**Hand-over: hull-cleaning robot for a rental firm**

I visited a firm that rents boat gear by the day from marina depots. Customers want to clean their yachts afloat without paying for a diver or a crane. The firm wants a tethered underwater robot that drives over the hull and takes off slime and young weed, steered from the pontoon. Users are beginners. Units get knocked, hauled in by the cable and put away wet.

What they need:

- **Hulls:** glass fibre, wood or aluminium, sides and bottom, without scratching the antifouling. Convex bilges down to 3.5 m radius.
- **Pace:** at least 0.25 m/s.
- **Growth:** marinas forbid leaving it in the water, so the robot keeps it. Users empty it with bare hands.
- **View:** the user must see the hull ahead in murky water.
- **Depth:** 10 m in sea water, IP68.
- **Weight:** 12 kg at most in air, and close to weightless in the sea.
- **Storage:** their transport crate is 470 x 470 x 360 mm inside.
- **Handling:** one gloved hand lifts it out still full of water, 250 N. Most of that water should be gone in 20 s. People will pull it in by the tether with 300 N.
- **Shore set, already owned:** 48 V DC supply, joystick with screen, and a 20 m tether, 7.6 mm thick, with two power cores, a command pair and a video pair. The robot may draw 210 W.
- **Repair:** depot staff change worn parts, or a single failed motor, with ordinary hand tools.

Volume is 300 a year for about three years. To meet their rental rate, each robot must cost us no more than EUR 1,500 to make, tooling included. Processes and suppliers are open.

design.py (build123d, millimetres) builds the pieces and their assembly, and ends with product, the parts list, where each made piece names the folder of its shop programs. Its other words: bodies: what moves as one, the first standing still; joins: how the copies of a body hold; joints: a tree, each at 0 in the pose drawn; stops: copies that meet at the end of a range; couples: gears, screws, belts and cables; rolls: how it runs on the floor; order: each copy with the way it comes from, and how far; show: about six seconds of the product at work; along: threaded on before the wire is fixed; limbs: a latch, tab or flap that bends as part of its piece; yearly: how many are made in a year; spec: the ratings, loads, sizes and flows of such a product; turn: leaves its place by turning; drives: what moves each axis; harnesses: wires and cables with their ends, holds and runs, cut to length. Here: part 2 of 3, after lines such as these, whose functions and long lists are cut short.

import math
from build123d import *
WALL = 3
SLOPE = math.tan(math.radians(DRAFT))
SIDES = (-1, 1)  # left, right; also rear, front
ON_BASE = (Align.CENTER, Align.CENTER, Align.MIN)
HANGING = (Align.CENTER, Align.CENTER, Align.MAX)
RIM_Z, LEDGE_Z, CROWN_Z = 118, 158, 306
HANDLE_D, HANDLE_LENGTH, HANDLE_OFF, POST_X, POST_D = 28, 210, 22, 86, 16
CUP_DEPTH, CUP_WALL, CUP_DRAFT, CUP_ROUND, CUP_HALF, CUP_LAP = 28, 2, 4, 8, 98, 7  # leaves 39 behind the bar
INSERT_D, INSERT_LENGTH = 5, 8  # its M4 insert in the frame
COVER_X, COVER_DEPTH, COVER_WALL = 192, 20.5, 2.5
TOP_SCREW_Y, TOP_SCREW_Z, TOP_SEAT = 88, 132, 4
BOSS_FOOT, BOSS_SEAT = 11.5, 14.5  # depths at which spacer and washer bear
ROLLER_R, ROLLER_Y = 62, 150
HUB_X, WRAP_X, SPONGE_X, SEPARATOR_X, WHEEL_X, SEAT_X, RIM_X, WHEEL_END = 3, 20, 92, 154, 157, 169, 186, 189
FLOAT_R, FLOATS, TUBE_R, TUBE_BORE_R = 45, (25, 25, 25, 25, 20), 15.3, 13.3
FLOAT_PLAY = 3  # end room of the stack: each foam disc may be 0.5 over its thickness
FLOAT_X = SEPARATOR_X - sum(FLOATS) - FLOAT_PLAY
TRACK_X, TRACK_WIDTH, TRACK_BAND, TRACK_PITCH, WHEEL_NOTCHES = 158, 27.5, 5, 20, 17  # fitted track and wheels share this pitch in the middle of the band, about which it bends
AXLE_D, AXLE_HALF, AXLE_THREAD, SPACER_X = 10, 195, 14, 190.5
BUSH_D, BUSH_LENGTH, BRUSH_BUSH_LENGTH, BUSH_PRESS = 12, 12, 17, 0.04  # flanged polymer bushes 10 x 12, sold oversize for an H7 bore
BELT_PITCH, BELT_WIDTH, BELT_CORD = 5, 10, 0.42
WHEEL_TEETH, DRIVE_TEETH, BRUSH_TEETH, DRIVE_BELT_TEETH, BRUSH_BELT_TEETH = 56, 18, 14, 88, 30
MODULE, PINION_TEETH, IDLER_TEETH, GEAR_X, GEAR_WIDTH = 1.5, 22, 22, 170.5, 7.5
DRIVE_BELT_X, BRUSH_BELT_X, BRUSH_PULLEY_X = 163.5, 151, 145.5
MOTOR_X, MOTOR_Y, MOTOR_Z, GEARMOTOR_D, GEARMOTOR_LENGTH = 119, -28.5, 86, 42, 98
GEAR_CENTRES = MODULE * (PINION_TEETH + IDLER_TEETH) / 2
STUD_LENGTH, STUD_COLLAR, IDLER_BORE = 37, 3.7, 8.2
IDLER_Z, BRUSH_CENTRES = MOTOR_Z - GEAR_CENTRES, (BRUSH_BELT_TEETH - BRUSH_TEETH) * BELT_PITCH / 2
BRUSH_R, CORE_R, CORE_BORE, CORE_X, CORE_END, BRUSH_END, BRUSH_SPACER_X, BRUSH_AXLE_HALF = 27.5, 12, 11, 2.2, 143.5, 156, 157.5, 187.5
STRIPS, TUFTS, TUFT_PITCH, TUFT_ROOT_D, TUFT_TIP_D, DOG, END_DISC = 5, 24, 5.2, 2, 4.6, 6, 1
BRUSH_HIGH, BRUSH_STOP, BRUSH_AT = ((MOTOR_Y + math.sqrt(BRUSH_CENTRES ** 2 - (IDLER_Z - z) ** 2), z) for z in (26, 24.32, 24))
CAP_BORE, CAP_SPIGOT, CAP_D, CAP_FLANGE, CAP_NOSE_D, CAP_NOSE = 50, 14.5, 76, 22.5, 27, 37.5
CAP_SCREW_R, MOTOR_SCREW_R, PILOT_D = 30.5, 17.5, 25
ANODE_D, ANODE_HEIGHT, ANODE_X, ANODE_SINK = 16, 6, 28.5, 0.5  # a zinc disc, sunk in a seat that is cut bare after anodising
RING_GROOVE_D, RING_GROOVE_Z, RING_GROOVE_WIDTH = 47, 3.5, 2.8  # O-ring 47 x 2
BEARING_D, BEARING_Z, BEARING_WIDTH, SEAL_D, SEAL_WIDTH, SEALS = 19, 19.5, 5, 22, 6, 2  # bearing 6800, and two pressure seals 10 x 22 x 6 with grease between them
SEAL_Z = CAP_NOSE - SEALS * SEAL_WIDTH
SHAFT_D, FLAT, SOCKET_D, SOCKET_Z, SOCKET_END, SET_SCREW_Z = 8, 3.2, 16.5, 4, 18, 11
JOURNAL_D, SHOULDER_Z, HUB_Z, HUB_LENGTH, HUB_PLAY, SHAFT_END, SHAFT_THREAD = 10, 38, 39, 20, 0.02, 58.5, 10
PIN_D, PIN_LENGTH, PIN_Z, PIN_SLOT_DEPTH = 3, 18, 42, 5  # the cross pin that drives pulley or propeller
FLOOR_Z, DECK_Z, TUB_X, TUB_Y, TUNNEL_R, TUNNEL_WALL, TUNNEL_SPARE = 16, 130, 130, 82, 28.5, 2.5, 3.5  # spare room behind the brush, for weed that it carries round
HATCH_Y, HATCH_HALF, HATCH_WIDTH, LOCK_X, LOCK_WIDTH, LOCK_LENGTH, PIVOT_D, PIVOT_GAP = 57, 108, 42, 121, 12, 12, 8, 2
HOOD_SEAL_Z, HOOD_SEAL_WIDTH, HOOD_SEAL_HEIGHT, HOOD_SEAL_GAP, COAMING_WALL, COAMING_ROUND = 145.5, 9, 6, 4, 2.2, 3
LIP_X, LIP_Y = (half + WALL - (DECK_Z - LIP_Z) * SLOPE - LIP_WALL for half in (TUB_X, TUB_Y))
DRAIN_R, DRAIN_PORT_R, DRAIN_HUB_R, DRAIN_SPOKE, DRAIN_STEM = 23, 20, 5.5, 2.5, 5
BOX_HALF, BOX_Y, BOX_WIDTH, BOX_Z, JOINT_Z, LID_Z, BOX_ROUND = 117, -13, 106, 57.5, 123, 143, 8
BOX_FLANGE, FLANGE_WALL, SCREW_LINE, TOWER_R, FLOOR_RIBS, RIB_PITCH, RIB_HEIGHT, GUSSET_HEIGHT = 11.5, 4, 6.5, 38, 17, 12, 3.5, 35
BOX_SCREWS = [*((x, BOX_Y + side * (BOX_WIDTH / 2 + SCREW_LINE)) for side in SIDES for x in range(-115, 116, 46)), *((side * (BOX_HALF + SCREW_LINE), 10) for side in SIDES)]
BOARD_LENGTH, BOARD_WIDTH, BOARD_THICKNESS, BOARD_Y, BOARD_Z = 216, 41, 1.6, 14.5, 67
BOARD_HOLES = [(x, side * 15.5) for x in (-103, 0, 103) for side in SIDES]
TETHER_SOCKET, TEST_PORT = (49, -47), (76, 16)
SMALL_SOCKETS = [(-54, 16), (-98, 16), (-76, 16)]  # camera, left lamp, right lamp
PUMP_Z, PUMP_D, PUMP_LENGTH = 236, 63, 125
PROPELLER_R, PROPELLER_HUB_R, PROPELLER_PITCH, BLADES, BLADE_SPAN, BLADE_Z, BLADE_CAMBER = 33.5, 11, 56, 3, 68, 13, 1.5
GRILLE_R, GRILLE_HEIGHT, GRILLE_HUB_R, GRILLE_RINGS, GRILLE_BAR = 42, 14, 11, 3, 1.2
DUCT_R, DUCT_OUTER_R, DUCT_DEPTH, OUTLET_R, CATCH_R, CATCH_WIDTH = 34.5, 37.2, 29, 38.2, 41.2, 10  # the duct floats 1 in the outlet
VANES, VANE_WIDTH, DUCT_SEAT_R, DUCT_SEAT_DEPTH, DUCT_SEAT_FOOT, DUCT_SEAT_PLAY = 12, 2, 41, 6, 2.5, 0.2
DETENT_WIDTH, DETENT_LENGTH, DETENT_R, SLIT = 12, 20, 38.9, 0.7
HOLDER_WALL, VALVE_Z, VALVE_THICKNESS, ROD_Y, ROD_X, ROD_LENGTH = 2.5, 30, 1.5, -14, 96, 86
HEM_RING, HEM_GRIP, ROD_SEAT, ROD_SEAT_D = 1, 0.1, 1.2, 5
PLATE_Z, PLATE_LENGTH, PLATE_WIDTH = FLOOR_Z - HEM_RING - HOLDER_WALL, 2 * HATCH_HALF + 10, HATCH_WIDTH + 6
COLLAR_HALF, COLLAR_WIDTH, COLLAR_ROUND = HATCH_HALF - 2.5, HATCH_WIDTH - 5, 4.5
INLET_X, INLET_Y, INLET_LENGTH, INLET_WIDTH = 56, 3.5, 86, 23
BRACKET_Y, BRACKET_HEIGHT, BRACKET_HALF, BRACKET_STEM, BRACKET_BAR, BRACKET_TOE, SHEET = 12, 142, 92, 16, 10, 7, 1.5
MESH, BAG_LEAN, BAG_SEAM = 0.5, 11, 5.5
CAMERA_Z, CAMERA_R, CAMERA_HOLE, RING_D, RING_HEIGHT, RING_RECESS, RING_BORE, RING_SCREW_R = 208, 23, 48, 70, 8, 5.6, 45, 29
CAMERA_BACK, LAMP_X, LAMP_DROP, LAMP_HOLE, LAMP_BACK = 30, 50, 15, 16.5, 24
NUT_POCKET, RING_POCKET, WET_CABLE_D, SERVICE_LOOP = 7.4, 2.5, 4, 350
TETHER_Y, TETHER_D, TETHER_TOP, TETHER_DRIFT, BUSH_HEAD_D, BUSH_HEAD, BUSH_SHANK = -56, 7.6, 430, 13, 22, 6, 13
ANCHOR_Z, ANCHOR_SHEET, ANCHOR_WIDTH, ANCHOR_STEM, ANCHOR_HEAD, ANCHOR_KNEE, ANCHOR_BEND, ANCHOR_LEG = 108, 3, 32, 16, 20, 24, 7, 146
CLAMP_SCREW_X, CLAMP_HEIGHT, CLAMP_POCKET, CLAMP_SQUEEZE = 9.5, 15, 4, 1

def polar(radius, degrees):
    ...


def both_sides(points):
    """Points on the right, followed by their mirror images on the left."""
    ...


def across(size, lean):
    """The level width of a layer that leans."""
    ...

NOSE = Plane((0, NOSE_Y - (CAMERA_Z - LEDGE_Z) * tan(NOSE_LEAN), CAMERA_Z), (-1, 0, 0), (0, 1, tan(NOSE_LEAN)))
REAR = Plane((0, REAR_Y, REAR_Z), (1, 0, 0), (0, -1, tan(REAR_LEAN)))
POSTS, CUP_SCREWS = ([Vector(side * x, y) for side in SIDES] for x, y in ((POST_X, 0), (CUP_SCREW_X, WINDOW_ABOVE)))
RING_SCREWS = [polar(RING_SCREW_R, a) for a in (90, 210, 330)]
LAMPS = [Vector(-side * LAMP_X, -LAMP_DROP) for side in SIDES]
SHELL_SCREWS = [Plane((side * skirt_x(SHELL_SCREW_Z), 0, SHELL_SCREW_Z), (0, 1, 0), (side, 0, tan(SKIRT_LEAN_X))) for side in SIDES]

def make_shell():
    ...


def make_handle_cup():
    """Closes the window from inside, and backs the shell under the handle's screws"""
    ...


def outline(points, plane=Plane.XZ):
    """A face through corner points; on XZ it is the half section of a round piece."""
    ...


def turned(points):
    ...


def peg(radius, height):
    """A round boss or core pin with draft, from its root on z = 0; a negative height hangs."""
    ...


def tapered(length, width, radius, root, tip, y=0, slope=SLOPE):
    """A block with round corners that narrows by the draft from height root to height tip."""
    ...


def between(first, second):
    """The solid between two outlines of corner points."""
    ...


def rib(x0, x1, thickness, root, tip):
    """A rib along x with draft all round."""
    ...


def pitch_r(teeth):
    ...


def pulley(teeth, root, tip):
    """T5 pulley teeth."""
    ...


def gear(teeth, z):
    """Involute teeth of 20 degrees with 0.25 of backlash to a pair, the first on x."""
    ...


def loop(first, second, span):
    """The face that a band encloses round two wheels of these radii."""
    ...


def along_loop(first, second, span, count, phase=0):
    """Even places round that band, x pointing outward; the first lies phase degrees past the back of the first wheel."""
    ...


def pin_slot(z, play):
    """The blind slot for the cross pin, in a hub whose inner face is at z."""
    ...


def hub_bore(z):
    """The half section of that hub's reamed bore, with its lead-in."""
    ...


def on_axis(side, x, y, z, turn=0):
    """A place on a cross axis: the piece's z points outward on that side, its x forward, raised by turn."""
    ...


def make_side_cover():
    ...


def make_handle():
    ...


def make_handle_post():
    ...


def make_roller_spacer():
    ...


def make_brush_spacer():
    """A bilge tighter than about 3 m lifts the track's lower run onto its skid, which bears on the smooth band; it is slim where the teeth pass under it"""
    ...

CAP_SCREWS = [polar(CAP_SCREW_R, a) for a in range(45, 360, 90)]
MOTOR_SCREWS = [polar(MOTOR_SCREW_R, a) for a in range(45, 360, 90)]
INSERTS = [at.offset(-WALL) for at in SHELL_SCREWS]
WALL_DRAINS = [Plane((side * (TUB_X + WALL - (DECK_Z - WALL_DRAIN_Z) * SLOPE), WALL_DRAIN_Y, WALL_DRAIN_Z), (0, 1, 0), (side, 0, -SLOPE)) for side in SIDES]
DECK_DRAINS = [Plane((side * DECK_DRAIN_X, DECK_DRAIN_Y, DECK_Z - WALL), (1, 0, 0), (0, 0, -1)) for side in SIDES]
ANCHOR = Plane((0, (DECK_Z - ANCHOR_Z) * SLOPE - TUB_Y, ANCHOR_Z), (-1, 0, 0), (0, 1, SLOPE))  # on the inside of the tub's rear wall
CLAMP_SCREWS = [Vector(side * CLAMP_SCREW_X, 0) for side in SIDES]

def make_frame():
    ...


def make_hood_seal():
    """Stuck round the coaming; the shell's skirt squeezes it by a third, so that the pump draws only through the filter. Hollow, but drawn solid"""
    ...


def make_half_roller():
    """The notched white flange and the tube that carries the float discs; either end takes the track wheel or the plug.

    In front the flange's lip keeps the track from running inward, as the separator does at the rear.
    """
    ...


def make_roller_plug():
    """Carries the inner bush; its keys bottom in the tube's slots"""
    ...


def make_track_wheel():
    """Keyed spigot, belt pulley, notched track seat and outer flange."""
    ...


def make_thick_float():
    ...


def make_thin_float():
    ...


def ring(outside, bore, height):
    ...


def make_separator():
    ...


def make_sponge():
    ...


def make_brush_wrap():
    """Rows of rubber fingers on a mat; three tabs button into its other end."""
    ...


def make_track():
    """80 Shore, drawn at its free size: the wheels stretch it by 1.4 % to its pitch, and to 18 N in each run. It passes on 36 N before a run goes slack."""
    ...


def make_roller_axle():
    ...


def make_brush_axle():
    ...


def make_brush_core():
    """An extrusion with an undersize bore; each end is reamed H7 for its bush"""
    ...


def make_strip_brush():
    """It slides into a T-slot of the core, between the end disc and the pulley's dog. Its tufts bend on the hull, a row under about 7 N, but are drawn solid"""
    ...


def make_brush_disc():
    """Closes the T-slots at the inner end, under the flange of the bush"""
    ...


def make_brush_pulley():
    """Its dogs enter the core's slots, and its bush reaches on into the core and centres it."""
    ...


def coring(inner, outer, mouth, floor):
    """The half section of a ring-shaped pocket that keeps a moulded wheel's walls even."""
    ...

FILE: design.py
def make_drive_pulley():
    """Clamped between two washers against the shaft's shoulder, and driven by the cross pin"""
    start, end = MOTOR_X + HUB_Z, GEAR_X + GEAR_WIDTH
    teeth, web = pulley(DRIVE_TEETH, GEAR_X, start), start + PIN_SLOT_DEPTH
    with BuildPart() as pockets:  # on both sides of the pin's slot
        revolve(coring(7.2, 10, start, web), Axis.Z)
        add(rib(-PIN_LENGTH, PIN_LENGTH, PIN_D + 2 * WALL, web, start), mode=Mode.SUBTRACT)
    with BuildPart() as wheel:
        add(teeth)
        extrude(gear(PINION_TEETH, GEAR_X), GEAR_WIDTH, dir=(0, 0, 1))
        revolve(coring(7, 10, end, web + WALL), Axis.Z, mode=Mode.SUBTRACT)
        revolve(coring(8, 12, end, GEAR_X + WALL), Axis.Z, mode=Mode.SUBTRACT)
        revolve(hub_bore(start), Axis.Z, mode=Mode.SUBTRACT)
        add([pockets.part, pin_slot(start, 0.1)], mode=Mode.SUBTRACT)
    return wheel.part


def make_idler():
    """Reversing gear and brush pulley in one."""
    neck, end = BRUSH_END + 0.5, GEAR_X + GEAR_WIDTH
    teeth = pulley(BRUSH_TEETH, neck, BRUSH_PULLEY_X)
    with BuildPart() as wheel:
        add(teeth)
        with Locations((0, 0, GEAR_X)):
            add(peg(12.5, neck - GEAR_X))
        extrude(gear(IDLER_TEETH, GEAR_X), GEAR_WIDTH, dir=(0, 0, 1))
        with Locations((0, 0, end)):  # draft between the teeth
            add(peg(MODULE * (IDLER_TEETH / 2 - 1.25) + 0.12, -GEAR_WIDTH))
        revolve(coring(6.3, 10.3, end, neck + 2), Axis.Z, mode=Mode.SUBTRACT)
        revolve(coring(5.8, 7.5, BRUSH_PULLEY_X, BRUSH_END), Axis.Z, mode=Mode.SUBTRACT)
        revolve(outline([(0, BRUSH_PULLEY_X), (4.6, BRUSH_PULLEY_X), (IDLER_BORE / 2, BRUSH_PULLEY_X + 0.5), (IDLER_BORE / 2, end), (0, end)]), Axis.Z, mode=Mode.SUBTRACT)
    return wheel.part


def make_idler_stud():
    return turned([(2.6, 0), (5.5, 0), (5.5, STUD_COLLAR), (SHAFT_D / 2, STUD_COLLAR), (SHAFT_D / 2, STUD_LENGTH - 0.3), (SHAFT_D / 2 - 0.3, STUD_LENGTH), (2.6, STUD_LENGTH)])


def make_belt(first, second, span, teeth, phase):
    """A T5 belt round pulleys of first and second teeth."""
    a, b = pitch_r(first), pitch_r(second)
    with BuildPart() as belt:
        with BuildSketch():
            add(loop(a + 0.6, b + 0.6, span))
            add(loop(a - 0.4, b - 0.4, span), mode=Mode.SUBTRACT)
            with Locations(*along_loop(a, b, span, teeth, phase)):
                Polygon((-1.6, -0.8), (0, -1.4), (0, 1.4), (-1.6, 0.8), align=None)
        extrude(amount=BELT_WIDTH / 2, both=True)
    return belt.part


CAP_PLAY, BEARING_PRESS, CAP_CHAMBER_D, CAP_THROAT_D, PILOT_DEPTH = 0.2, 0.01, 20, 17, 2.5


def make_motor_cap():
    """Carries a motor, its outer bearing and its shaft seals"""
    spigot, seat = (CAP_BORE - CAP_PLAY) / 2, (BEARING_D - BEARING_PRESS) / 2
    with BuildPart() as cap:
        revolve(outline([(0, 0), (spigot - 0.5, 0), (spigot, 1), (spigot, CAP_SPIGOT), (CAP_D / 2, CAP_SPIGOT), (CAP_D / 2, CAP_FLANGE - 0.5), (CAP_D / 2 - 0.5, CAP_FLANGE),
                         (CAP_NOSE_D / 2, CAP_FLANGE), (CAP_NOSE_D / 2, CAP_NOSE - 0.5), (CAP_NOSE_D / 2 - 0.5, CAP_NOSE), (0, CAP_NOSE)]), Axis.Z)
        revolve(outline([(0, 0), (PILOT_D / 2 + 0.5, 0), (PILOT_D / 2, 0.5), (PILOT_D / 2, PILOT_DEPTH), (CAP_CHAMBER_D / 2, PILOT_DEPTH), (CAP_CHAMBER_D / 2, BEARING_Z - 2),
                         (seat, BEARING_Z - 0.5), (seat, BEARING_Z + BEARING_WIDTH), (CAP_THROAT_D / 2, BEARING_Z + BEARING_WIDTH), (CAP_THROAT_D / 2, SEAL_Z),
                         (SEAL_D / 2, SEAL_Z), (SEAL_D / 2, CAP_NOSE - 1), (SEAL_D / 2 + 0.4, CAP_NOSE), (0, CAP_NOSE)]), Axis.Z, mode=Mode.SUBTRACT)
        with BuildSketch(Plane.XY.offset(RING_GROOVE_Z)):
            Circle(CAP_BORE)
            Circle(RING_GROOVE_D / 2, mode=Mode.SUBTRACT)
        extrude(amount=RING_GROOVE_WIDTH, mode=Mode.SUBTRACT)
        with Locations(*CAP_SCREWS, *MOTOR_SCREWS):
            Hole(2.25)
        with Locations((-ANODE_X, 0, CAP_FLANGE)):  # M5 and a bare seat for the anode
            CounterBoreHole(2.5, ANODE_D / 2 + 0.2, ANODE_SINK)
        with Locations((GEAR_CENTRES, 0)):  # M5 for the idler stud or the duct seat
            Hole(2.5)
    return cap.part


def make_drive_shaft():
    """A socket for the motor's shaft, a journal for bearing and seals, and a shoulder and cross hole for pulley or propeller"""
    journal, stub = JOURNAL_D / 2, (SHAFT_D - HUB_PLAY) / 2
    with BuildPart() as shaft:
        revolve(outline([(SHAFT_D / 2 + 0.4, SOCKET_Z), (SOCKET_D / 2, SOCKET_Z), (SOCKET_D / 2, BEARING_Z - 0.5), (journal + 1, BEARING_Z - 0.5), (journal + 1, BEARING_Z), (journal, BEARING_Z),
                         (journal, SHOULDER_Z - 0.8), (journal - 0.3, SHOULDER_Z), (stub, SHOULDER_Z), (stub, SHAFT_END - 1), (stub - 0.5, SHAFT_END), (0, SHAFT_END),
                         (0, SOCKET_END), (SHAFT_D / 2, SOCKET_END), (SHAFT_D / 2, SOCKET_Z + 0.4)]), Axis.Z)
        with Locations(Plane((0, 0, PIN_Z), z_dir=(1, 0, 0))):
            Hole(PIN_D / 2)
        with Locations((0, 0, SHAFT_END)):
            Cylinder(2, SHAFT_THREAD, align=HANGING, mode=Mode.SUBTRACT)
            Cylinder(1.65, SHAFT_THREAD + 2, align=HANGING, mode=Mode.SUBTRACT)
        with Locations(Plane((0, 0, SET_SCREW_Z), z_dir=(1, 0, 0))):
            Cylinder(2, SOCKET_D, align=ON_BASE, mode=Mode.SUBTRACT)
    return shaft.part


def box_block(grow, root, tip, slope=SLOPE):
    """The motor box's outline, grown or shrunk, from height root to height tip."""
    return tapered(2 * (BOX_HALF + grow), BOX_WIDTH + 2 * grow, BOX_ROUND + grow, root, tip, BOX_Y, slope)


def cap_neck(root):
    """The collar and four bosses that take a motor cap, from root up to the cap's flange."""
    with BuildPart() as neck:
        with Locations((0, 0, root)):
            add(peg(CAP_BORE / 2 + 3.2, CAP_SPIGOT - root))
            with Locations(*CAP_SCREWS):
                add(peg(4.8, CAP_SPIGOT - root))
    return neck.part


def cap_seat(mouth, floor):
    """The sealing bore of that collar, with a lead-in at its mouth, and the pilots of its bosses."""
    with BuildPart() as seat:
        bore = CAP_BORE / 2
        revolve(outline([(0, -0.5), (bore - 0.05, -0.5), (bore + 0.1, mouth - 1.5), (bore + 0.7, mouth), (bore + 0.8, mouth + 2), (0, mouth + 2)]), Axis.Z)
        with Locations(*(at + Vector(0, 0, mouth + 2) for at in CAP_SCREWS)):
            add(peg(1.72, floor - mouth - 2))
    return seat.part


NECK_MOUTH = TUB_X - (DECK_Z - MOTOR_Z) * SLOPE - MOTOR_X


def box_room():
    with BuildPart() as room:
        add(box_block(-WALL, JOINT_Z, BOX_Z + WALL))
        fillet(room.edges().group_by(Axis.Z)[0], 1)
    return room.part


def make_motor_box():
    """The dry housing of motors and board; its floor is ribbed for 10 m of water"""
    room, neck, seat, under = box_room(), cap_neck(BOX_HALF - 2 - MOTOR_X), cap_seat(NECK_MOUTH, -3.2), JOINT_Z - FLANGE_WALL
    groove = box_block(1.4, JOINT_Z, JOINT_Z - 1.5) - box_block(-1.4, JOINT_Z - 2, JOINT_Z + 1)
    ends = [on_axis(side, MOTOR_X, MOTOR_Y, MOTOR_Z) for side in SIDES]
    with BuildPart() as box:
        add(box_block(0, JOINT_Z, BOX_Z))
        add(box_block(BOX_FLANGE, JOINT_Z, under))
        add(box_block(BOX_FLANGE - FLANGE_WALL * SLOPE, under, under - 0.3, slope=42))
        with Locations(*ends):
            add(neck)
        for side in SIDES:  # the collars bear on the tub's leaning walls
            split(bisect_by=Plane((side * TUB_X, 0, DECK_Z), z_dir=(-side, 0, SLOPE)))
        with Locations(*((*at, under + 1) for at in BOX_SCREWS)):
            add(peg(3.8, -9))
        add([room, groove], mode=Mode.SUBTRACT)
        with Locations(*ends):
            add(seat, mode=Mode.SUBTRACT)
            add(peg(GEARMOTOR_D / 2 + 2.5, -7), mode=Mode.SUBTRACT)
        with Locations(*((*at, JOINT_Z) for at in BOX_SCREWS)):
            add(peg(1.42, -10), mode=Mode.SUBTRACT)
        with Locations(*(Location((RIB_PITCH * (k - FLOOR_RIBS // 2), BOX_Y), 90) for k in range(FLOOR_RIBS))):
            add(rib(2.5 - BOX_WIDTH / 2, BOX_WIDTH / 2 - 2.5, 2, BOX_Z + WALL, BOX_Z + WALL + RIB_HEIGHT))
        with Locations(*((x, BOARD_Y + y, BOX_Z + WALL) for x, y in BOARD_HOLES)):
            add(peg(3.2, BOARD_Z - BOX_Z - WALL))
        with Locations(*((x, BOARD_Y + y, BOARD_Z) for x, y in BOARD_HOLES)):
            add(peg(1.17, -7), mode=Mode.SUBTRACT)
    return box.part


def lid_room():
    with BuildPart() as room:
        add(box_block(-WALL, JOINT_Z, LID_Z - WALL))
        fillet(room.edges().group_by(Axis.Z)[-1], 1)
        with Locations((0, 0, LID_Z - WALL)):
            add(peg(TOWER_R - WALL, PUMP_Z + 0.5 - LID_Z + WALL))
    return room.part


def make_box_lid():
    """Its tower takes the pump motor"""
    room, neck, seat = lid_room(), cap_neck(WALL), cap_seat(CAP_SPIGOT, 2.7)
    with BuildPart() as lid:
        add(box_block(0, JOINT_Z, LID_Z))
        fillet(lid.edges().group_by(Axis.Z)[-1], 1.5)
        add(box_block(BOX_FLANGE, JOINT_Z, JOINT_Z + FLANGE_WALL))
        with Locations((0, 0, LID_Z)):
            add(peg(TOWER_R, PUMP_Z + 0.5 + WALL - LID_Z))
            for turn in (-30, -10, 10, 30):  # gussets stiffen the roof and steady the tower
                reach = across(BOX_WIDTH / 2 - BOX_Y - 2.6, turn)
                levels = ((0, reach, 1.4), (GUSSET_HEIGHT, TOWER_R + 1, 0.9))
                add(between(*([(TOWER_R - 2, -y, z), (x, -y, z), (x, y, z), (TOWER_R - 2, y, z)] for z, x, y in levels)), rotation=(0, 0, turn - 90))
        add(room, mode=Mode.SUBTRACT)
        with Locations((0, 0, PUMP_Z)):
            add(neck)
            add(seat, mode=Mode.SUBTRACT)
        with Locations(*BOX_SCREWS):
            Hole(2)
        with Locations(TETHER_SOCKET):
            Hole(8.2)
        with Locations(*SMALL_SOCKETS, TEST_PORT):
            Hole(4.2)
    return lid.part


def make_box_seal():
    with BuildPart() as seal:
        with BuildSketch(mode=Mode.PRIVATE) as line:
            RectangleRounded(2 * BOX_HALF, BOX_WIDTH, BOX_ROUND)
        with BuildSketch(Plane(line.wire() @ 0, z_dir=line.wire() % 0)):
            Circle(1)
        sweep(path=line.wire())
    return seal.part


def make_robot_board():
    with BuildPart() as board:
        with BuildSketch():
            Rectangle(BOARD_LENGTH, BOARD_WIDTH)
            with Locations(*BOARD_HOLES):
                Circle(1.6, mode=Mode.SUBTRACT)
        extrude(amount=BOARD_THICKNESS)
    return board.part


def make_propeller():
    """Three left-handed blades, cambered and thick at the root; turning anticlockwise seen from the crown, they throw the water out"""
    def blade_cut(share):
        z, thick = BLADE_Z - share * PROPELLER_PITCH * BLADE_SPAN / 360 - BLADE_CAMBER * (1 - 4 * share ** 2), 1 - 2 * share ** 2
        corners = [(6, z - 2.4 * thick), (PROPELLER_R, z - thick), (PROPELLER_R, z + thick), (6, z + 2.4 * thick)]
        return outline(corners, Plane.XZ.rotated((0, 0, share * BLADE_SPAN))).outer_wire()
    blade = Solid.make_loft([blade_cut(k / 6 - 0.5) for k in range(7)])
    with BuildPart() as propeller:
        Cylinder(PROPELLER_HUB_R, HUB_LENGTH, align=ON_BASE, rotation=(0, 0, 60))
        with PolarLocations(0, BLADES):
            add(blade)
        revolve(hub_bore(0), Axis.Z, mode=Mode.SUBTRACT)
        add(pin_slot(0, 0.3), mode=Mode.SUBTRACT)
    return propeller.part


def make_propeller_cover():
    """Grille and duct. Two catches turn in under the crown, and two spring fingers click into its notches."""
    def level(z, base, crest):
        return both_sides([(DETENT_WIDTH / 2 - 0.1, base, z), (DETENT_WIDTH / 2 - 2, crest, z)])
    duct = DUCT_OUTER_R
    detent = Solid.make_loft([Wire.make_polygon(level(*row)) for row in ((-SLIT, duct - 1.1, DETENT_R), (-4, duct - 1.1, DETENT_R), (-8, duct - 2, duct - 0.7))], ruled=True)
    with BuildPart() as slit:
        with Locations((0, duct)):
            Box(DETENT_WIDTH + 2 * SLIT, 10, DETENT_LENGTH, align=HANGING)
            with Locations((0, 0, -SLIT)):
                Box(DETENT_WIDTH, 10, DETENT_LENGTH, align=HANGING, mode=Mode.SUBTRACT)
    with BuildPart() as cover:
        revolve(outline([(DUCT_R + 1.3, -DUCT_DEPTH), (duct - 0.5, -DUCT_DEPTH), (duct, 1 - DUCT_DEPTH), (duct, 0), (GRILLE_R, 0), (GRILLE_R, 6), (DUCT_R, 6), (DUCT_R, 3 - DUCT_DEPTH)]), Axis.Z)
        fillet(cover.edges().group_by(Axis.Z)[-1].sort_by(SortBy.RADIUS)[-1], 4)
        for k in range(6):  # spokes, which also straighten the jet
            extrude(outline([(5, 4), (DUCT_R + 1, -2), (DUCT_R + 1, 5.5), (5, GRILLE_HEIGHT - 3)], Plane.XZ.rotated((0, 0, 60 * k))), 1, both=True)
        for k in range(1, GRILLE_RINGS + 1):  # the slots between the rings are under 5 wide
            r = GRILLE_HUB_R + k * (DUCT_R - GRILLE_HUB_R + GRILLE_BAR) / (GRILLE_RINGS + 1)
            revolve(outline([(r - GRILLE_BAR, 2), (r, 2), (r, 6.5), (r - GRILLE_BAR, 6.5)]), Axis.Z)
        with Locations((0, 0, 3)):
            Cylinder(GRILLE_HUB_R, GRILLE_HEIGHT - 3, align=ON_BASE)
        fillet(cover.edges().group_by(Axis.Z)[-1], 3)
        with PolarLocations(0, 2):
            with Locations((DUCT_R + 1, 0, -WALL - 0.5)):
                Box(CATCH_R - DUCT_R - 1, CATCH_WIDTH, 3, align=(Align.MIN, Align.CENTER, Align.MAX))
            add(slit.part, mode=Mode.SUBTRACT)
            add(detent)
    return cover.part


def make_duct_seat():
    """Piloted on the rim of the pump's cap, it centres the duct on the propeller; its vanes keep the cables out of the intake"""
    pilot, socket, mouth = CAP_D / 2 + DUCT_SEAT_PLAY, DUCT_OUTER_R + DUCT_SEAT_PLAY, CROWN_Z - DUCT_DEPTH - PUMP_Z - CAP_FLANGE
    top, edge = mouth + DUCT_SEAT_DEPTH + 1, DUCT_SEAT_R - 0.2
    with BuildPart() as seat:
        revolve(outline([(pilot + 0.8, -DUCT_SEAT_DEPTH), (DUCT_SEAT_R, -DUCT_SEAT_DEPTH), (DUCT_SEAT_R, 0), (pilot, 0), (pilot, 1 - DUCT_SEAT_DEPTH)]), Axis.Z)
        revolve(outline([(socket, mouth), (DUCT_SEAT_R - 1.5, mouth), (DUCT_SEAT_R, mouth + 1.5), (DUCT_SEAT_R, top), (socket + 1.5, top), (socket, top - 2.5)]), Axis.Z)
        for k in range(VANES):
            extrude(outline([(pilot - 3, 0), (edge, 0), (edge, mouth + 2), (socket + 0.3, mouth + 2), (socket + 0.3, mouth - 2)], Plane.XZ.rotated((0, 0, 360 * (k + 0.5) / VANES))), VANE_WIDTH / 2, both=True)
        with BuildSketch():
            with Locations((GEAR_CENTRES + 1, 0)):
                RectangleRounded(13, 12, 2)
            with Locations((GEAR_CENTRES, 0)):
                Circle(2.75, mode=Mode.SUBTRACT)
        extrude(amount=DUCT_SEAT_FOOT)
    return seat.part


def collar_room():
    """The hollow under the valve seat, less the bosses of the two rods."""
    with BuildPart() as room:
        add(tapered(2 * (COLLAR_HALF - HOLDER_WALL), COLLAR_WIDTH - 2 * HOLDER_WALL, 2, PLATE_Z, VALVE_Z - HOLDER_WALL))
        with Locations(*((side * ROD_X, ROD_Y, VALVE_Z) for side in SIDES)):
            add(peg(3.2, -9.5), mode=Mode.SUBTRACT)
    return room.part


def make_filter_holder():
    """The belly plate, with a collar for the bag and a seat for the valve."""
    room = collar_room()
    with BuildPart() as holder:
        add(tapered(PLATE_LENGTH, PLATE_WIDTH, 4, PLATE_Z, PLATE_Z + HOLDER_WALL))
        add(tapered(2 * COLLAR_HALF, COLLAR_WIDTH, COLLAR_ROUND, PLATE_Z + HOLDER_WALL, VALVE_Z))
        add(room, mode=Mode.SUBTRACT)
        with BuildSketch(Plane.XY.offset(VALVE_Z)):
            with Locations((-INLET_X, INLET_Y), (INLET_X, INLET_Y)):
                RectangleRounded(INLET_LENGTH, INLET_WIDTH, 3)
            Circle(3.3)
        extrude(amount=-HOLDER_WALL, mode=Mode.SUBTRACT)
        with Locations(*((side * ROD_X, ROD_Y, VALVE_Z) for side in SIDES)):
            add(peg(ROD_SEAT_D / 2, ROD_SEAT))  # the rods stop here, with the rubber squeezed by a fifth
            with Locations((0, 0, ROD_SEAT)):
                add(peg(1.17, -8.8), mode=Mode.SUBTRACT)
    return holder.part


def make_inlet_valve():
    """Two rubber tongues that the suction lifts"""
    with BuildPart() as valve:
        with BuildSketch():
            with Locations((0, ROD_Y)):
                Rectangle(2 * INLET_X + INLET_LENGTH + 6, 8)
            with Locations((-INLET_X, INLET_Y - 1.5), (INLET_X, INLET_Y - 1.5)):
                RectangleRounded(INLET_LENGTH + 6, INLET_WIDTH + 9, 2)
            with Locations((-ROD_X, ROD_Y), (ROD_X, ROD_Y)):
                Circle(ROD_SEAT_D / 2 + 0.1, mode=Mode.SUBTRACT)
        extrude(amount=VALVE_THICKNESS)
    return valve.part


def lever(length, width, hole, thickness):
    """A flat bar with round ends, pivoted in the first."""
    with BuildPart() as bar:
        with BuildSketch():
            with Locations((length / 2, 0)):
                SlotCenterToCenter(length, width)
            Circle(hole / 2, mode=Mode.SUBTRACT)
        extrude(amount=thickness)
    return bar.part


def make_valve_rod():
    return lever(ROD_LENGTH, 7, 3.2, SHEET)


PIVOT_TOP = FLOOR_Z + 2 * WALL + PIVOT_GAP - PLATE_Z
LOCK_SWING = math.floor(math.degrees(math.acos((LOCK_X + LOCK_WIDTH / 2 - LIP_X) / LOCK_LENGTH)))  # each way, until the button meets the lip


def make_holder_lock():
    """A turn button; its ramped edge rides on the holder, and an O-ring inside the tub brakes it"""
    button = lever(LOCK_LENGTH, LOCK_WIDTH, 2.8, WALL)
    with BuildPart() as lock:
        add(button)
        chamfer(lock.faces().sort_by(Axis.Z)[-1].outer_wire().edges(), 0.7)
        chamfer(lock.faces().sort_by(Axis.Z)[0].outer_wire().edges(), 1.5)  # leads the holder past the open button
        Cylinder(PIVOT_D / 2, PIVOT_TOP, align=ON_BASE)
        Hole(1.4)
    return lock.part


def angle_strip(toe, upright, height, thickness, width):
    """Sheet bent to an L at a radius of one thickness: its foot runs along y from -toe to the face at upright."""
    with BuildPart() as strip:
        with BuildSketch(Plane.YZ) as section:
            Polygon((-toe, 0), (upright + thickness, 0), (upright + thickness, height), (upright, height), (upright, thickness), (-toe, thickness), align=None)
            fillet(section.vertices().sort_by_distance((upright + thickness, 0))[0], 2 * thickness)
            fillet(section.vertices().sort_by_distance((upright, thickness))[0], thickness)
        extrude(amount=width / 2, both=True)
    return strip.part


def make_bag_bracket():
    """The T that holds the bag up"""
    stem = angle_strip(BRACKET_TOE, BRACKET_Y, BRACKET_HEIGHT, SHEET, BRACKET_STEM)
    with BuildPart() as bracket:
        add(stem)
        with BuildSketch(Plane.XZ.offset(-BRACKET_Y)):
            with Locations((0, BRACKET_HEIGHT - BRACKET_BAR / 2)):
                SlotOverall(2 * BRACKET_HALF, BRACKET_BAR)
        extrude(amount=-SHEET)
        Hole(3.2)
    return bracket.part


# The bag's panel rises straight in front, folds over the T, slopes back to a knee and drops to the hem
FOLD_Y = BRACKET_Y + SHEET / 2
FOLD_R = COLLAR_WIDTH / 2 - FOLD_Y
FOLD = Vector(FOLD_Y, VALVE_Z + BRACKET_HEIGHT - FOLD_R)
SLOPE_TOP = FOLD + polar(FOLD_R - MESH, 180 - BAG_LEAN)
SLOPE_LENGTH = (SLOPE_TOP.X + COLLAR_WIDTH / 2 - MESH) / math.sin(math.radians(BAG_LEAN))
KNEE = SLOPE_TOP - polar(SLOPE_LENGTH, 90 - BAG_LEAN)


def bag_section(grow):
    with BuildSketch() as section:
        with BuildLine():
            fold, knee = CenterArc(FOLD, FOLD_R + grow, 0, 180 - BAG_LEAN), CenterArc(KNEE, MESH + grow, 180 - BAG_LEAN, BAG_LEAN)
            Line(fold @ 1, knee @ 0)
            Polyline(knee @ 1, (-COLLAR_WIDTH / 2 - grow, FLOOR_Z), (COLLAR_WIDTH / 2 + grow, FLOOR_Z), fold @ 0)
        make_face()
    return section.sketch


def make_filter_bag():
    """A flat panel of 180 micron nylon mesh, folded over the T; its seam allowances are turned over a gusset at each end and sewn"""
    section = Plane.YZ * (bag_section(MESH) - bag_section(0))
    with BuildPart() as bag:
        extrude(section, COLLAR_HALF + MESH, both=True)
        for top, turn, length in ((FOLD + (FOLD_R, 0), 0, FOLD.Y - KNEE.Y), (FOLD + polar(FOLD_R, 180 - BAG_LEAN), 180 - BAG_LEAN, SLOPE_LENGTH)):
            out = polar(1, turn)
            middle = top + out * MESH - polar(length / 2, 90 + math.remainder(turn, 180))
            seam = angle_strip(1, MESH, BAG_SEAM, MESH, length - 2)
            for side in SIDES:
                add(Plane((side * (COLLAR_HALF + MESH), middle.X, middle.Y), (0, side * out.Y, -side * out.X), (0, -out.X, -out.Y)) * seam)
    return bag.part


def make_bag_gusset():
    with BuildPart() as gusset:
        extrude(bag_section(0), MESH)
    return gusset.part


def make_hem_ring():
    """Sewn round the bag's mouth and trapped between holder and belly, so that the flow cannot draw the bag off"""
    with BuildPart() as hem:
        with BuildSketch():
            RectangleRounded(PLATE_LENGTH, PLATE_WIDTH, 4)
            RectangleRounded(2 * COLLAR_HALF - HEM_GRIP, COLLAR_WIDTH - HEM_GRIP, COLLAR_ROUND, mode=Mode.SUBTRACT)
        extrude(amount=HEM_RING)
    return hem.part


def nut_pocket():
    """Keeps an M4 nut from turning."""
    with BuildSketch() as pocket:
        RegularPolygon(NUT_POCKET / 2, 6, major_radius=False)
        fillet(pocket.vertices(), 1.2)
    return pocket.sketch


def make_camera_ring():
    """One on each side of the shell; each presses an O-ring 44 x 2 on the camera's ball. The nuts are trapped, so that the screws can be slackened from outside to aim it"""
    pockets = [Pos(at.X, at.Y, RING_HEIGHT) * nut_pocket().face() for at in RING_SCREWS]
    with BuildPart() as clamp:
        revolve(outline([(CAMERA_HOLE / 2, 0), (RING_D / 2, 0), (RING_D / 2, RING_HEIGHT), (RING_BORE / 2, RING_HEIGHT), (RING_BORE / 2, RING_RECESS), (CAMERA_HOLE / 2, RING_RECESS)]), Axis.Z)
        with Locations(*RING_SCREWS):
            Hole(2.25)
        extrude(pockets, -RING_POCKET, mode=Mode.SUBTRACT)
    return clamp.part


def make_tether_bush():
    """Guides the tether through the crown, in a bore that flares toward the sea; its shank is M16 x 1.5."""
    return turned([(4.5, -BUSH_SHANK), (7, -BUSH_SHANK), (8, 1 - BUSH_SHANK), (8, -WALL), (6.9, -WALL), (6.9, 0), (BUSH_HEAD_D / 2, 0), (BUSH_HEAD_D / 2, 3),
                   (BUSH_HEAD_D / 2 - 3, BUSH_HEAD), (7, BUSH_HEAD), (4.5, -1)])


BEND_AXIS = Axis((0, ANCHOR_KNEE, 2.5 * ANCHOR_SHEET), (1, 0, 0))
ANCHOR_TOP = Pos(BEND_AXIS.position) * Rot(X=ANCHOR_BEND) * Pos(0, ANCHOR_LEG, -BEND_AXIS.position.Z)  # the back of the strap, at the clamp


def anchor_end(stem):
    """A head with round corners, and so much of the stem along y."""
    with BuildSketch() as end:
        RectangleRounded(ANCHOR_WIDTH, ANCHOR_HEAD, 4)
        with Locations((0, stem / 2)):
            Rectangle(ANCHOR_STEM, abs(stem))
        fillet(end.vertices().filter_by(lambda v: math.isclose(abs(v.X), ANCHOR_STEM / 2) and abs(v.Y) < abs(stem) - 1), 3)
    return end.sketch


def make_tether_anchor():
    """A strap in line with the crown's bush, which leads the tether's pull into the frame's rear wall"""
    foot, leg = anchor_end(ANCHOR_KNEE), ANCHOR_TOP * anchor_end(-ANCHOR_LEG)
    with BuildPart() as anchor:
        extrude(foot, ANCHOR_SHEET)
        revolve(anchor.faces().sort_by(Axis.Y)[-1], BEND_AXIS, ANCHOR_BEND)
        extrude(leg, ANCHOR_SHEET)
        with Locations(*CLAMP_SCREWS):  # M5
            Hole(2.5)
        with Locations(*(ANCHOR_TOP * Pos(at) for at in CLAMP_SCREWS)):
            Hole(2.25)
    return anchor.part

def make_tether_clamp():
    """Its groove runs right through, is shallower than the tether, and is flared at both ends"""
    pockets = [Location((at.X, 0, CLAMP_HEIGHT), 90) * nut_pocket().face() for at in CLAMP_SCREWS]
    with BuildPart() as clamp:
        with BuildSketch():
            RectangleRounded(ANCHOR_WIDTH, ANCHOR_HEAD, 4)
            with Locations(*CLAMP_SCREWS):
                Circle(2.25, mode=Mode.SUBTRACT)
        extrude(amount=CLAMP_HEIGHT)
        with BuildSketch(Plane.XZ):
            SlotOverall(2 * (TETHER_D - CLAMP_SQUEEZE), TETHER_D, rotation=90)
        extrude(amount=ANCHOR_HEAD, both=True, mode=Mode.SUBTRACT)
        mouths = clamp.edges().filter_by(lambda edge: abs(edge.center().Y) > ANCHOR_HEAD / 2 - 0.1 and abs(edge.center().X) < TETHER_D / 2 + 0.1 and edge.center().Z < TETHER_D)
        fillet(mouths, 1.5)
        extrude(pockets, -CLAMP_POCKET, mode=Mode.SUBTRACT)
    return clamp.part


# Bought units and standard parts


def make_motor(diameter, length):
    """A motor or gearmotor: face on z = 0, pilot 25, four M4 on a circle of 35."""
    with BuildPart() as motor:
        Cylinder(diameter / 2, length, align=HANGING)
        chamfer(motor.edges().filter_by(GeomType.CIRCLE), 0.6)
        Cylinder(PILOT_D / 2 - 0.02, 2, align=ON_BASE)
        with Locations((0, 0, -0.4 * length), (0, 0, 10 - length)):  # seams of the can
            Torus(diameter / 2, 0.5, mode=Mode.SUBTRACT)
        with Locations((0, 0, 2)):
            Cylinder(SHAFT_D / 2 + 0.03, 22.05, align=HANGING, mode=Mode.SUBTRACT)
        with Locations(*MOTOR_SCREWS):
            Cylinder(2, 9, align=HANGING, mode=Mode.SUBTRACT)
    return motor.part


def make_motor_shaft():
    with BuildPart() as shaft:
        revolve(outline([(0, -20), (3.99, -20), (3.99, 16.5), (3.5, 17), (0, 17)]), Axis.Z)
        with Locations((FLAT + 2, 0, 6)):
            Box(4, SHAFT_D, 12, align=ON_BASE, mode=Mode.SUBTRACT)
    return shaft.part


def make_shaft_seal():
    """Its short, stiff lip faces the sea."""
    lip, case = JOURNAL_D / 2, SEAL_D / 2
    return turned([(lip, 0), (case, 0), (case, SEAL_WIDTH), (case - 1.5, SEAL_WIDTH), (case - 1.5, 2), (lip + 2.4, 2), (lip + 2, 5), (lip, 5), (lip, 4.2), (lip + 0.7, 2.5), (lip, 0.8)])


def make_bush(length):
    outside = (BUSH_D + BUSH_PRESS) / 2
    return turned([(5.05, -length), (5.6, -length), (outside, 0.8 - length), (outside, 0), (9, 0), (9, 1), (5.05, 1)])


def make_drain_valve():
    """A rubber umbrella, buttoned in from outside and drawn 0.3 into its seat. Suction holds it shut; out of the sea, the water in the hood pushes it open"""
    stem = DRAIN_STEM / 2
    return turned([(0, -WALL - 4), (stem - 0.7, -WALL - 4), (stem + 0.8, -WALL - 0.7), (stem + 0.8, -WALL), (stem, -WALL), (stem, 0), (DRAIN_HUB_R - 1.5, 0), (DRAIN_HUB_R - 1, 0.6),
                   (DRAIN_PORT_R, 0), (DRAIN_R, -0.3), (DRAIN_R, 0.7), (DRAIN_HUB_R - 1, 2.2), (0, 2.2)])


def make_drive_pin():
    with BuildPart() as pin:
        Cylinder(PIN_D / 2, PIN_LENGTH, align=ON_BASE)
        chamfer(pin.edges().filter_by(GeomType.CIRCLE), 0.3)
    return pin.part


def make_o_ring(bore, cord):
    with BuildPart() as seal:
        Torus((bore + cord) / 2, cord / 2)
    return seal.part


def make_camera():
    with BuildPart() as camera:
        Sphere(CAMERA_R)
        revolve(outline([(0, 18), (5, 18), (6, 16), (14, 16), (14, 17), (CAMERA_R, 17), (CAMERA_R, 30), (0, 30)]), Axis.Z, mode=Mode.SUBTRACT)
        Cylinder(19, CAMERA_BACK - 5, align=HANGING, rotation=(0, 0, 90))
        Cylinder(4.5, CAMERA_BACK, align=HANGING)
    return camera.part


def make_lamp():
    return turned([(0, -LAMP_BACK), (4, -LAMP_BACK), (4, -18), (8, -18), (8, 0), (11.5, 0), (11.5, 4), (9.5, 6), (8, 6), (8, 5), (0, 5)])


def make_tether_socket():
    return turned([(0, -12), (8, -12), (8, 0), (12, 0), (12, 4), (10, 4), (10, 14), (0, 14)])


def make_tether_plug():
    with BuildPart() as plug:
        revolve(outline([(10, 5), (14, 5), (14, 19), (9, 21), (6, 32), (0, 32), (0, 14), (10, 14)]), Axis.Z)
        with PolarLocations(15, 10):  # grip of the coupling ring
            Hole(2)
    return plug.part


def make_small_socket():
    return turned([(0, -9), (4, -9), (4, 0), (6.5, 0), (6.5, 3), (4.5, 3), (4.5, 10), (0, 10)])


def make_test_port():
    """Its cap comes off for the vacuum test of the shut box"""
    return turned([(0, -9), (4, -9), (4, 0), (6.5, 0), (6.5, 3), (4.5, 3), (4.5, 4), (6, 4), (6, 11), (5, 12), (0, 12)])


def make_cap_screw(d, length):
    """ISO 4762."""
    head, key = {4: (7, 3), 5: (8.5, 4), 6: (10, 5)}[d]
    with BuildPart() as screw:
        revolve(outline([(0, -length), (0.38 * d, -length), (d / 2, 0.12 * d - length), (d / 2, 0), (head / 2, 0), (head / 2, 0.9 * d), (head / 2 - 0.4, d), (0, d)]), Axis.Z)
        with BuildSketch(Plane.XY.offset(d)):
            RegularPolygon(key / 2, 6, major_radius=False)
        extrude(amount=-0.55 * d, mode=Mode.SUBTRACT)
    return screw.part


def make_pan_screw(d, length, slotted=False):
    """A pan head with a cross recess or a slot; the odd sizes are pointed and form their own thread."""
    head, height, point = {2.9: (5.5, 2.4, 0.8), 3: (5.6, 2.4, 0.12), 3.5: (6.6, 2.9, 0.8), 4.2: (8, 3.5, 0.8), 4: (8, 3.1, 0.12), 5: (9.5, 3, 0.12)}[d]
    with BuildPart() as screw:
        revolve(outline([(0, -length), (d * (1 - point) / 2, -length), (d / 2, point * d - length), (d / 2, 0), (head / 2, 0), (head / 2, height / 2), (0.32 * head, height), (0, height)]), Axis.Z)
        with BuildSketch(Plane.XY.offset(height)):
            Rectangle(head if slotted else d, d / 4)
            if not slotted:
                Rectangle(d / 4, d)
        extrude(amount=-0.45 * height, mode=Mode.SUBTRACT)
    return screw.part


def make_set_screw():
    with BuildPart() as screw:
        revolve(outline([(0, -5), (1.5, -5), (2, -4.5), (2, 0), (0, 0)]), Axis.Z)
        with BuildSketch():
            RegularPolygon(1, 6, major_radius=False)
        extrude(amount=-1.5, mode=Mode.SUBTRACT)
    return screw.part


def make_nut(d, flats, height, overall=0):
    """A hexagon nut; one with an overall height has a nylon collar."""
    with BuildPart() as nut:
        with BuildSketch():
            RegularPolygon(flats / 2, 6, major_radius=False)
        extrude(amount=height)
        if overall:
            Cylinder(0.46 * flats, overall, align=ON_BASE)
        Hole(d / 2)
    return nut.part


# Where the wheels of the drive train stand, as (y, z), and how far each is turned so that its teeth mesh
REAR_AT, FRONT_AT, MOTOR_AT, IDLER_AT = (-ROLLER_Y, ROLLER_R), (ROLLER_Y, ROLLER_R), (MOTOR_Y, MOTOR_Z), (MOTOR_Y, IDLER_Z)
DRIVE_BELT_TURN, BRUSH_BELT_TURN = (math.degrees(math.atan2(b[1] - a[1], b[0] - a[0])) for a, b in ((REAR_AT, MOTOR_AT), (IDLER_AT, BRUSH_AT)))
DRIVE_TURN = DRIVE_BELT_TURN * (1 - WHEEL_TEETH / DRIVE_TEETH)
IDLER_TURN = 90 + (180 - (DRIVE_TURN + 90) * PINION_TEETH) / IDLER_TEETH
BRUSH_TURN = min((IDLER_TURN + 360 * k / BRUSH_TEETH for k in range(BRUSH_TEETH)), key=lambda turn: abs(math.remainder(turn + 90 + 180 / STRIPS, 360 / STRIPS)))  # between two rows of tufts

if __name__ == "__main__":
    over = Rot(180, 0, 0)
    rollers = [on_axis(side, 0, *at) for at in (REAR_AT, FRONT_AT) for side in SIDES]
    cores = [*rollers[:2], *(at * Pos(Z=HUB_X + WHEEL_X) * over for at in rollers[2:])]
    covers = [on_axis(side, COVER_X, 0, 0, 90 - 90 * side) for side in SIDES]
    brushes = [on_axis(side, 0, *BRUSH_AT, BRUSH_TURN) for side in SIDES]
    studs = [on_axis(side, MOTOR_X + CAP_FLANGE, *IDLER_AT) for side in SIDES]
    caps = [*(on_axis(side, MOTOR_X, *MOTOR_AT, -90) for side in SIDES), Location((0, 0, PUMP_Z), -90)]
    shafts = [*(on_axis(side, MOTOR_X, *MOTOR_AT, DRIVE_TURN) for side in SIDES), Pos(0, 0, PUMP_Z)]
    locks = [Location((side * LOCK_X, HATCH_Y, PLATE_Z - WALL), 90 + 90 * side) for side in SIDES]
    rods = [Location((side * ROD_X, HATCH_Y + ROD_Y, VALVE_Z + ROD_SEAT), 90 + 90 * side) for side in SIDES]
    seat, nose, rear, anchor = Pos(0, HATCH_Y, VALVE_Z), NOSE.location, REAR.location, ANCHOR.location
    rings = [nose, nose * Pos(Z=-WALL) * Rot(0, 180, 0)]
    posts = [rear * Pos(at) for at in POSTS]
    clamp = anchor * ANCHOR_TOP * Pos(Z=ANCHOR_SHEET)

    side_cover, half_roller, track_wheel, track = make_side_cover(), make_half_roller(), make_track_wheel(), make_track()
    thick_float, thin_float, separator, sponge, brush_wrap = make_thick_float(), make_thin_float(), make_separator(), make_sponge(), make_brush_wrap()
    roller_axle, roller_spacer, brush_spacer, handle_post = make_roller_axle(), make_roller_spacer(), make_brush_spacer(), make_handle_post()
    brush_core, strip_brush, brush_pulley, brush_disc = make_brush_core(), make_strip_brush(), make_brush_pulley(), make_brush_disc()
    drive_pulley, idler, idler_stud, motor_cap, drive_shaft = make_drive_pulley(), make_idler(), make_idler_stud(), make_motor_cap(), make_drive_shaft()
    valve_rod, holder_lock, camera_ring, roller_plug = make_valve_rod(), make_holder_lock(), make_camera_ring(), make_roller_plug()
    drive_belt = make_belt(WHEEL_TEETH, DRIVE_TEETH, math.dist(REAR_AT, MOTOR_AT), DRIVE_BELT_TEETH, -DRIVE_BELT_TURN)
    brush_belt = make_belt(BRUSH_TEETH, BRUSH_TEETH, BRUSH_CENTRES, BRUSH_BELT_TEETH, IDLER_TURN - BRUSH_BELT_TURN)
    gearmotor, motor_shaft, shaft_seal, lamp, small_socket = make_motor(GEARMOTOR_D, GEARMOTOR_LENGTH), make_motor_shaft(), make_shaft_seal(), make_lamp(), make_small_socket()
    bush, brush_bush, drain_valve, drive_pin = make_bush(BUSH_LENGTH), make_bush(BRUSH_BUSH_LENGTH), make_drain_valve(), make_drive_pin()
    insert, shell_screw = turned([(2, -INSERT_LENGTH), (INSERT_D / 2, -INSERT_LENGTH), (INSERT_D / 2, 0), (2, 0)]), make_pan_screw(4, 12)
    washer_4, heavy_washer_5, hub_washer = ring(9, 4.3, 0.8), ring(15, 5.3, 2), ring(14, 8.1, HUB_Z - SHOULDER_Z)
    inner_ring, outer_ring, cap_seal, camera_seal = ring(12.9, JOURNAL_D, BEARING_WIDTH), ring(BEARING_D, 13.3, BEARING_WIDTH), make_o_ring(RING_GROOVE_D, 2), make_o_ring(44, 2)
    sealing_washer, washer_5, wide_washer_4, wide_washer_6 = ring(7, 4.5, 1), ring(10, 5.3, 1), ring(12, 4.3, 1), ring(18, 6.4, 1.6)
    motor_screw, shaft_screw, set_screw, stud_screw = make_cap_screw(4, 30), make_pan_screw(4, 10), make_set_screw(), make_cap_screw(5, 45)
    long_screw, body_screw, lid_screw = make_pan_screw(4.2, 25), make_pan_screw(4.2, 19), make_pan_screw(3.5, 13)
    board_screw, rod_screw, lock_screw = make_pan_screw(2.9, 8), make_pan_screw(2.9, 9.5), make_pan_screw(3.5, 9.5)
    axle_screw, brush_screw, handle_screw = make_pan_screw(5, 25, slotted=True), make_cap_screw(5, 20), make_cap_screw(6, 30)
    clamp_screw, short_screw, cup_screw, friction_ring = make_cap_screw(4, 20), make_cap_screw(5, 10), make_pan_screw(3, 10), make_o_ring(PIVOT_D, 2.5)
    bag_gusset, cup_nut = make_bag_gusset(), make_nut(3, 5.5, 2.4, 4)
    locknut, panel_nut, socket_nut = make_nut(4, 7, 3.2, 5), make_nut(16, 20, 5), make_nut(8, 11, 3)
    anode, anode_screw = ring(ANODE_D, 5.5, ANODE_HEIGHT), make_cap_screw(5, 12)

    assembly = Compound(children=[
        Location() * make_frame(),  # Frame-1
        Location() * make_shell(),  # Shell-1
        Pos(Z=HOOD_SEAL_Z) * make_hood_seal(),  # Hood seal-1
        rear * Pos(Z=-WALL) * make_handle_cup(),  # Handle cup-1
        *[rear * Pos(at) * cup_screw for at in CUP_SCREWS],  # Cup screw
        *[rear * Pos(at.X, at.Y, -WALL - CUP_WALL) * over * cup_nut for at in CUP_SCREWS],  # Cup nut
        rear * Location((0, 0, HANDLE_OFF), (-90, 90, 0)) * make_handle(),  # Handle-1
        *[at * handle_post for at in posts],  # Handle post
        *[at * Pos(Z=-WALL - CUP_WALL) * over * wide_washer_6 for at in posts],  # Handle washer
        *[at * Pos(Z=-WALL - CUP_WALL - 1.6) * over * handle_screw for at in posts],  # Handle screw
        *[at * side_cover for at in covers],  # Side cover
        *[at * Pos(end * TOP_SCREW_Y, TOP_SCREW_Z, TOP_SEAT) * body_screw for at in covers for end in SIDES],  # Cover screw
        *[at.location * insert for at in INSERTS],  # Shell insert
        *[at.location * washer_4 for at in SHELL_SCREWS],  # Shell washer
        *[at.location * Pos(Z=0.8) * shell_screw for at in SHELL_SCREWS],  # Shell screw
        *[at.location * drain_valve for at in WALL_DRAINS + DECK_DRAINS],  # Drain valve
        *[on_axis(1, 0, *at) * roller_axle for at in (REAR_AT, FRONT_AT)],  # Roller axle
        *[at * half_roller for at in cores],  # Half roller
        *[at * Pos(Z=HUB_X) * roller_plug for at in rollers],  # Roller plug
        *[at * track_wheel for at in rollers],  # Track wheel
        *[at * end * bush for at in rollers for end in (Pos(Z=HUB_X) * over, Pos(Z=WHEEL_END))],  # Roller bush
        *[at * Location((0, 0, FLOAT_X + sum(FLOATS[:k]) + (k + 1) * FLOAT_PLAY / len(FLOATS)), 180 * k) * thick_float for at in cores for k in range(4)],  # Thick float
        *[at * Pos(Z=SEPARATOR_X - FLOATS[-1]) * thin_float for at in cores],  # Thin float
        *[at * Pos(Z=WRAP_X) * brush_wrap for at in cores],  # Brush wrap
        *[at * Pos(Z=SPONGE_X) * sponge for at in cores],  # Sponge
        *[at * Pos(Z=SEPARATOR_X) * separator for at in cores],  # Separator
        *[at * Pos(Z=TRACK_X) * track for at in rollers[:2]],  # Track
        *[at * Pos(Z=SPACER_X) * roller_spacer for at in rollers],  # Roller spacer
        *[at * Pos(Z=COVER_X + BOSS_SEAT) * washer_5 for at in rollers],  # Cover washer
        *[at * Pos(Z=COVER_X + BOSS_SEAT + 1) * axle_screw for at in rollers],  # Axle screw
        on_axis(1, 0, *BRUSH_AT) * make_brush_axle(),  # Brush axle-1
        *[at * Pos(Z=CORE_X - END_DISC) * brush_disc for at in brushes],  # Brush disc
        *[at * Pos(Z=CORE_X) * brush_core for at in brushes],  # Brush core
        *[at * Location((0, 0, CORE_X), 360 * k / STRIPS) * strip_brush for at in brushes for k in range(STRIPS)],  # Strip brush
        *[at * brush_pulley for at in brushes],  # Brush pulley
        *[at * end * brush_bush for at in brushes for end in (Pos(Z=CORE_X - END_DISC) * over, Pos(Z=BRUSH_END))],  # Brush bush
        *[at * Pos(Z=BRUSH_SPACER_X) * brush_spacer for at in brushes],  # Brush spacer
        *[at * Pos(Z=COVER_X + WALL) * heavy_washer_5 for at in brushes],  # Brush washer
        *[at * Pos(Z=COVER_X + WALL + 2) * brush_screw for at in brushes],  # Brush screw
        *[on_axis(side, 0, *MOTOR_AT, DRIVE_TURN) * drive_pulley for side in SIDES],  # Drive pulley
        *[on_axis(side, 0, *IDLER_AT, IDLER_TURN) * idler for side in SIDES],  # Idler
        *[at * idler_stud for at in studs],  # Idler stud
        *[at * Pos(Z=STUD_LENGTH) * washer_5 for at in studs],  # Stud washer
        *[at * Pos(Z=STUD_LENGTH + 1) * stud_screw for at in studs],  # Stud screw
        *[on_axis(1, side * DRIVE_BELT_X, *REAR_AT, DRIVE_BELT_TURN) * drive_belt for side in SIDES],  # Drive belt
        *[on_axis(1, side * BRUSH_BELT_X, *IDLER_AT, BRUSH_BELT_TURN) * brush_belt for side in SIDES],  # Brush belt
        *[at * gearmotor for at in caps[:2]],  # Gearmotor
        *[at * motor_shaft for at in shafts[:2]],  # Gearmotor shaft
        caps[2] * make_motor(PUMP_D, PUMP_LENGTH),  # Pump motor-1
        shafts[2] * motor_shaft,  # Pump motor shaft-1
        *[at * motor_cap for at in caps],  # Motor cap
        *[at * Pos(-ANODE_X, 0, CAP_FLANGE - ANODE_SINK) * anode for at in caps],  # Anode
        *[at * Pos(-ANODE_X, 0, CAP_FLANGE - ANODE_SINK + ANODE_HEIGHT) * anode_screw for at in caps],  # Anode screw
        *[at * Pos(Z=RING_GROOVE_Z + RING_GROOVE_WIDTH / 2) * cap_seal for at in caps],  # Cap O-ring
        *[at * Pos(Z=BEARING_Z) * outer_ring for at in caps],  # Bearing outer ring
        *[at * Pos(Z=BEARING_Z) * inner_ring for at in shafts],  # Bearing inner ring
        *[at * Pos(Z=SEAL_Z + k * SEAL_WIDTH) * shaft_seal for at in caps for k in range(SEALS)],  # Shaft seal
        *[at * Pos(p.X, p.Y, CAP_FLANGE) * sealing_washer for at in caps for p in MOTOR_SCREWS],  # Sealing washer
        *[at * Pos(p.X, p.Y, CAP_FLANGE + 1) * motor_screw for at in caps for p in MOTOR_SCREWS],  # Motor screw
        *[at * Pos(p.X, p.Y, CAP_FLANGE) * long_screw for at in caps[:2] for p in CAP_SCREWS],  # Cap screw
        *[caps[2] * Pos(p.X, p.Y, CAP_FLANGE) * body_screw for p in CAP_SCREWS],  # Pump screw
        caps[2] * Pos(Z=CAP_FLANGE) * make_duct_seat(),  # Duct seat-1
        caps[2] * Pos(GEAR_CENTRES, 0, CAP_FLANGE + DUCT_SEAT_FOOT) * short_screw,  # Seat screw-1
        *[at * drive_shaft for at in shafts],  # Drive shaft
        *[at * Location((FLAT + 5, 0, SET_SCREW_Z), (0, 90, 0)) * set_screw for at in shafts],  # Set screw
        *[at * Pos(Z=SHOULDER_Z) * hub_washer for at in shafts],  # Hub washer
        *[at * Location((-PIN_LENGTH / 2, 0, PIN_Z), (0, 90, 0)) * drive_pin for at in shafts],  # Drive pin
        *[at * Pos(Z=HUB_Z + HUB_LENGTH) * wide_washer_4 for at in shafts],  # Shaft washer
        *[at * Pos(Z=HUB_Z + HUB_LENGTH + 1) * shaft_screw for at in shafts],  # Shaft screw
        shafts[2] * Pos(Z=HUB_Z) * make_propeller(),  # Propeller-1
        Pos(Z=CROWN_Z) * make_propeller_cover(),  # Propeller cover-1
        Location() * make_motor_box(),  # Motor box-1
        Pos(0, BOX_Y, JOINT_Z - 0.75) * make_box_seal(),  # Box O-ring-1
        Location() * make_box_lid(),  # Box lid-1
        *[Pos(*at, JOINT_Z + FLANGE_WALL) * lid_screw for at in BOX_SCREWS],  # Lid screw
        Pos(0, BOARD_Y, BOARD_Z) * make_robot_board(),  # Robot board-1
        *[Pos(x, BOARD_Y + y, BOARD_Z + BOARD_THICKNESS) * board_screw for x, y in BOARD_HOLES],  # Board screw
        Pos(*TETHER_SOCKET, LID_Z) * make_tether_socket(),  # Tether socket-1
        Pos(*TETHER_SOCKET, LID_Z) * make_tether_plug(),  # Tether plug-1
        *[Pos(*at, LID_Z) * small_socket for at in SMALL_SOCKETS],  # Small socket
        Pos(*TEST_PORT, LID_Z) * make_test_port(),  # Test port-1
        *[Pos(*at, LID_Z - WALL) * over * socket_nut for at in (*SMALL_SOCKETS, TEST_PORT)],  # Socket nut
        Pos(0, TETHER_Y, CROWN_Z) * make_tether_bush(),  # Tether bush-1
        *[at * Pos(Z=-WALL) * over * panel_nut for at in (*(nose * Pos(p) for p in LAMPS), Pos(0, TETHER_Y, CROWN_Z), Pos(*TETHER_SOCKET, LID_Z))],  # Panel nut
        anchor * make_tether_anchor(),  # Tether anchor-1
        *[anchor * Pos(at.X, 0, -WALL) * over * washer_5 for at in CLAMP_SCREWS],  # Anchor washer
        *[anchor * Pos(at.X, 0, -WALL - 1) * over * short_screw for at in CLAMP_SCREWS],  # Anchor screw
        clamp * make_tether_clamp(),  # Tether clamp-1
        *[clamp * Pos(at.X, 0, -ANCHOR_SHEET) * over * clamp_screw for at in CLAMP_SCREWS],  # Clamp screw
        *[clamp * Location((at.X, 0, CLAMP_HEIGHT - CLAMP_POCKET), 90) * locknut for at in CLAMP_SCREWS],  # Clamp nut
        nose * Pos(Z=-WALL / 2) * make_camera(),  # Camera-1
        *[at * camera_ring for at in rings],  # Camera ring
        *[at * Pos(Z=RING_RECESS - 1) * camera_seal for at in rings],  # Camera O-ring
        *[nose * Pos(p.X, p.Y, RING_HEIGHT - RING_POCKET) * clamp_screw for p in RING_SCREWS],  # Ring screw
        *[nose * Pos(p.X, p.Y, RING_POCKET - WALL - RING_HEIGHT) * over * locknut for p in RING_SCREWS],  # Ring nut
        *[nose * Pos(p) * lamp for p in LAMPS],  # Lamp
        Pos(Y=HATCH_Y) * make_filter_holder(),  # Filter holder-1
        seat * make_inlet_valve(),  # Inlet valve-1
        *[at * valve_rod for at in rods],  # Valve rod
        *[at * Pos(Z=SHEET) * rod_screw for at in rods],  # Rod screw
        seat * make_bag_bracket(),  # Bag bracket-1
        seat * Pos(Z=-HOLDER_WALL) * over * make_cap_screw(6, 16),  # Bracket screw-1
        seat * Pos(Z=SHEET) * ring(12, 6.4, 1.6),  # Bracket washer-1
        seat * Pos(Z=SHEET + 1.6) * make_nut(6, 10, 5.2, 7),  # Bracket nut-1
        Pos(Y=HATCH_Y) * make_filter_bag(),  # Filter bag-1
        *[on_axis(1, x, HATCH_Y, 0) * bag_gusset for x in (-COLLAR_HALF - MESH, COLLAR_HALF)],  # Bag gusset
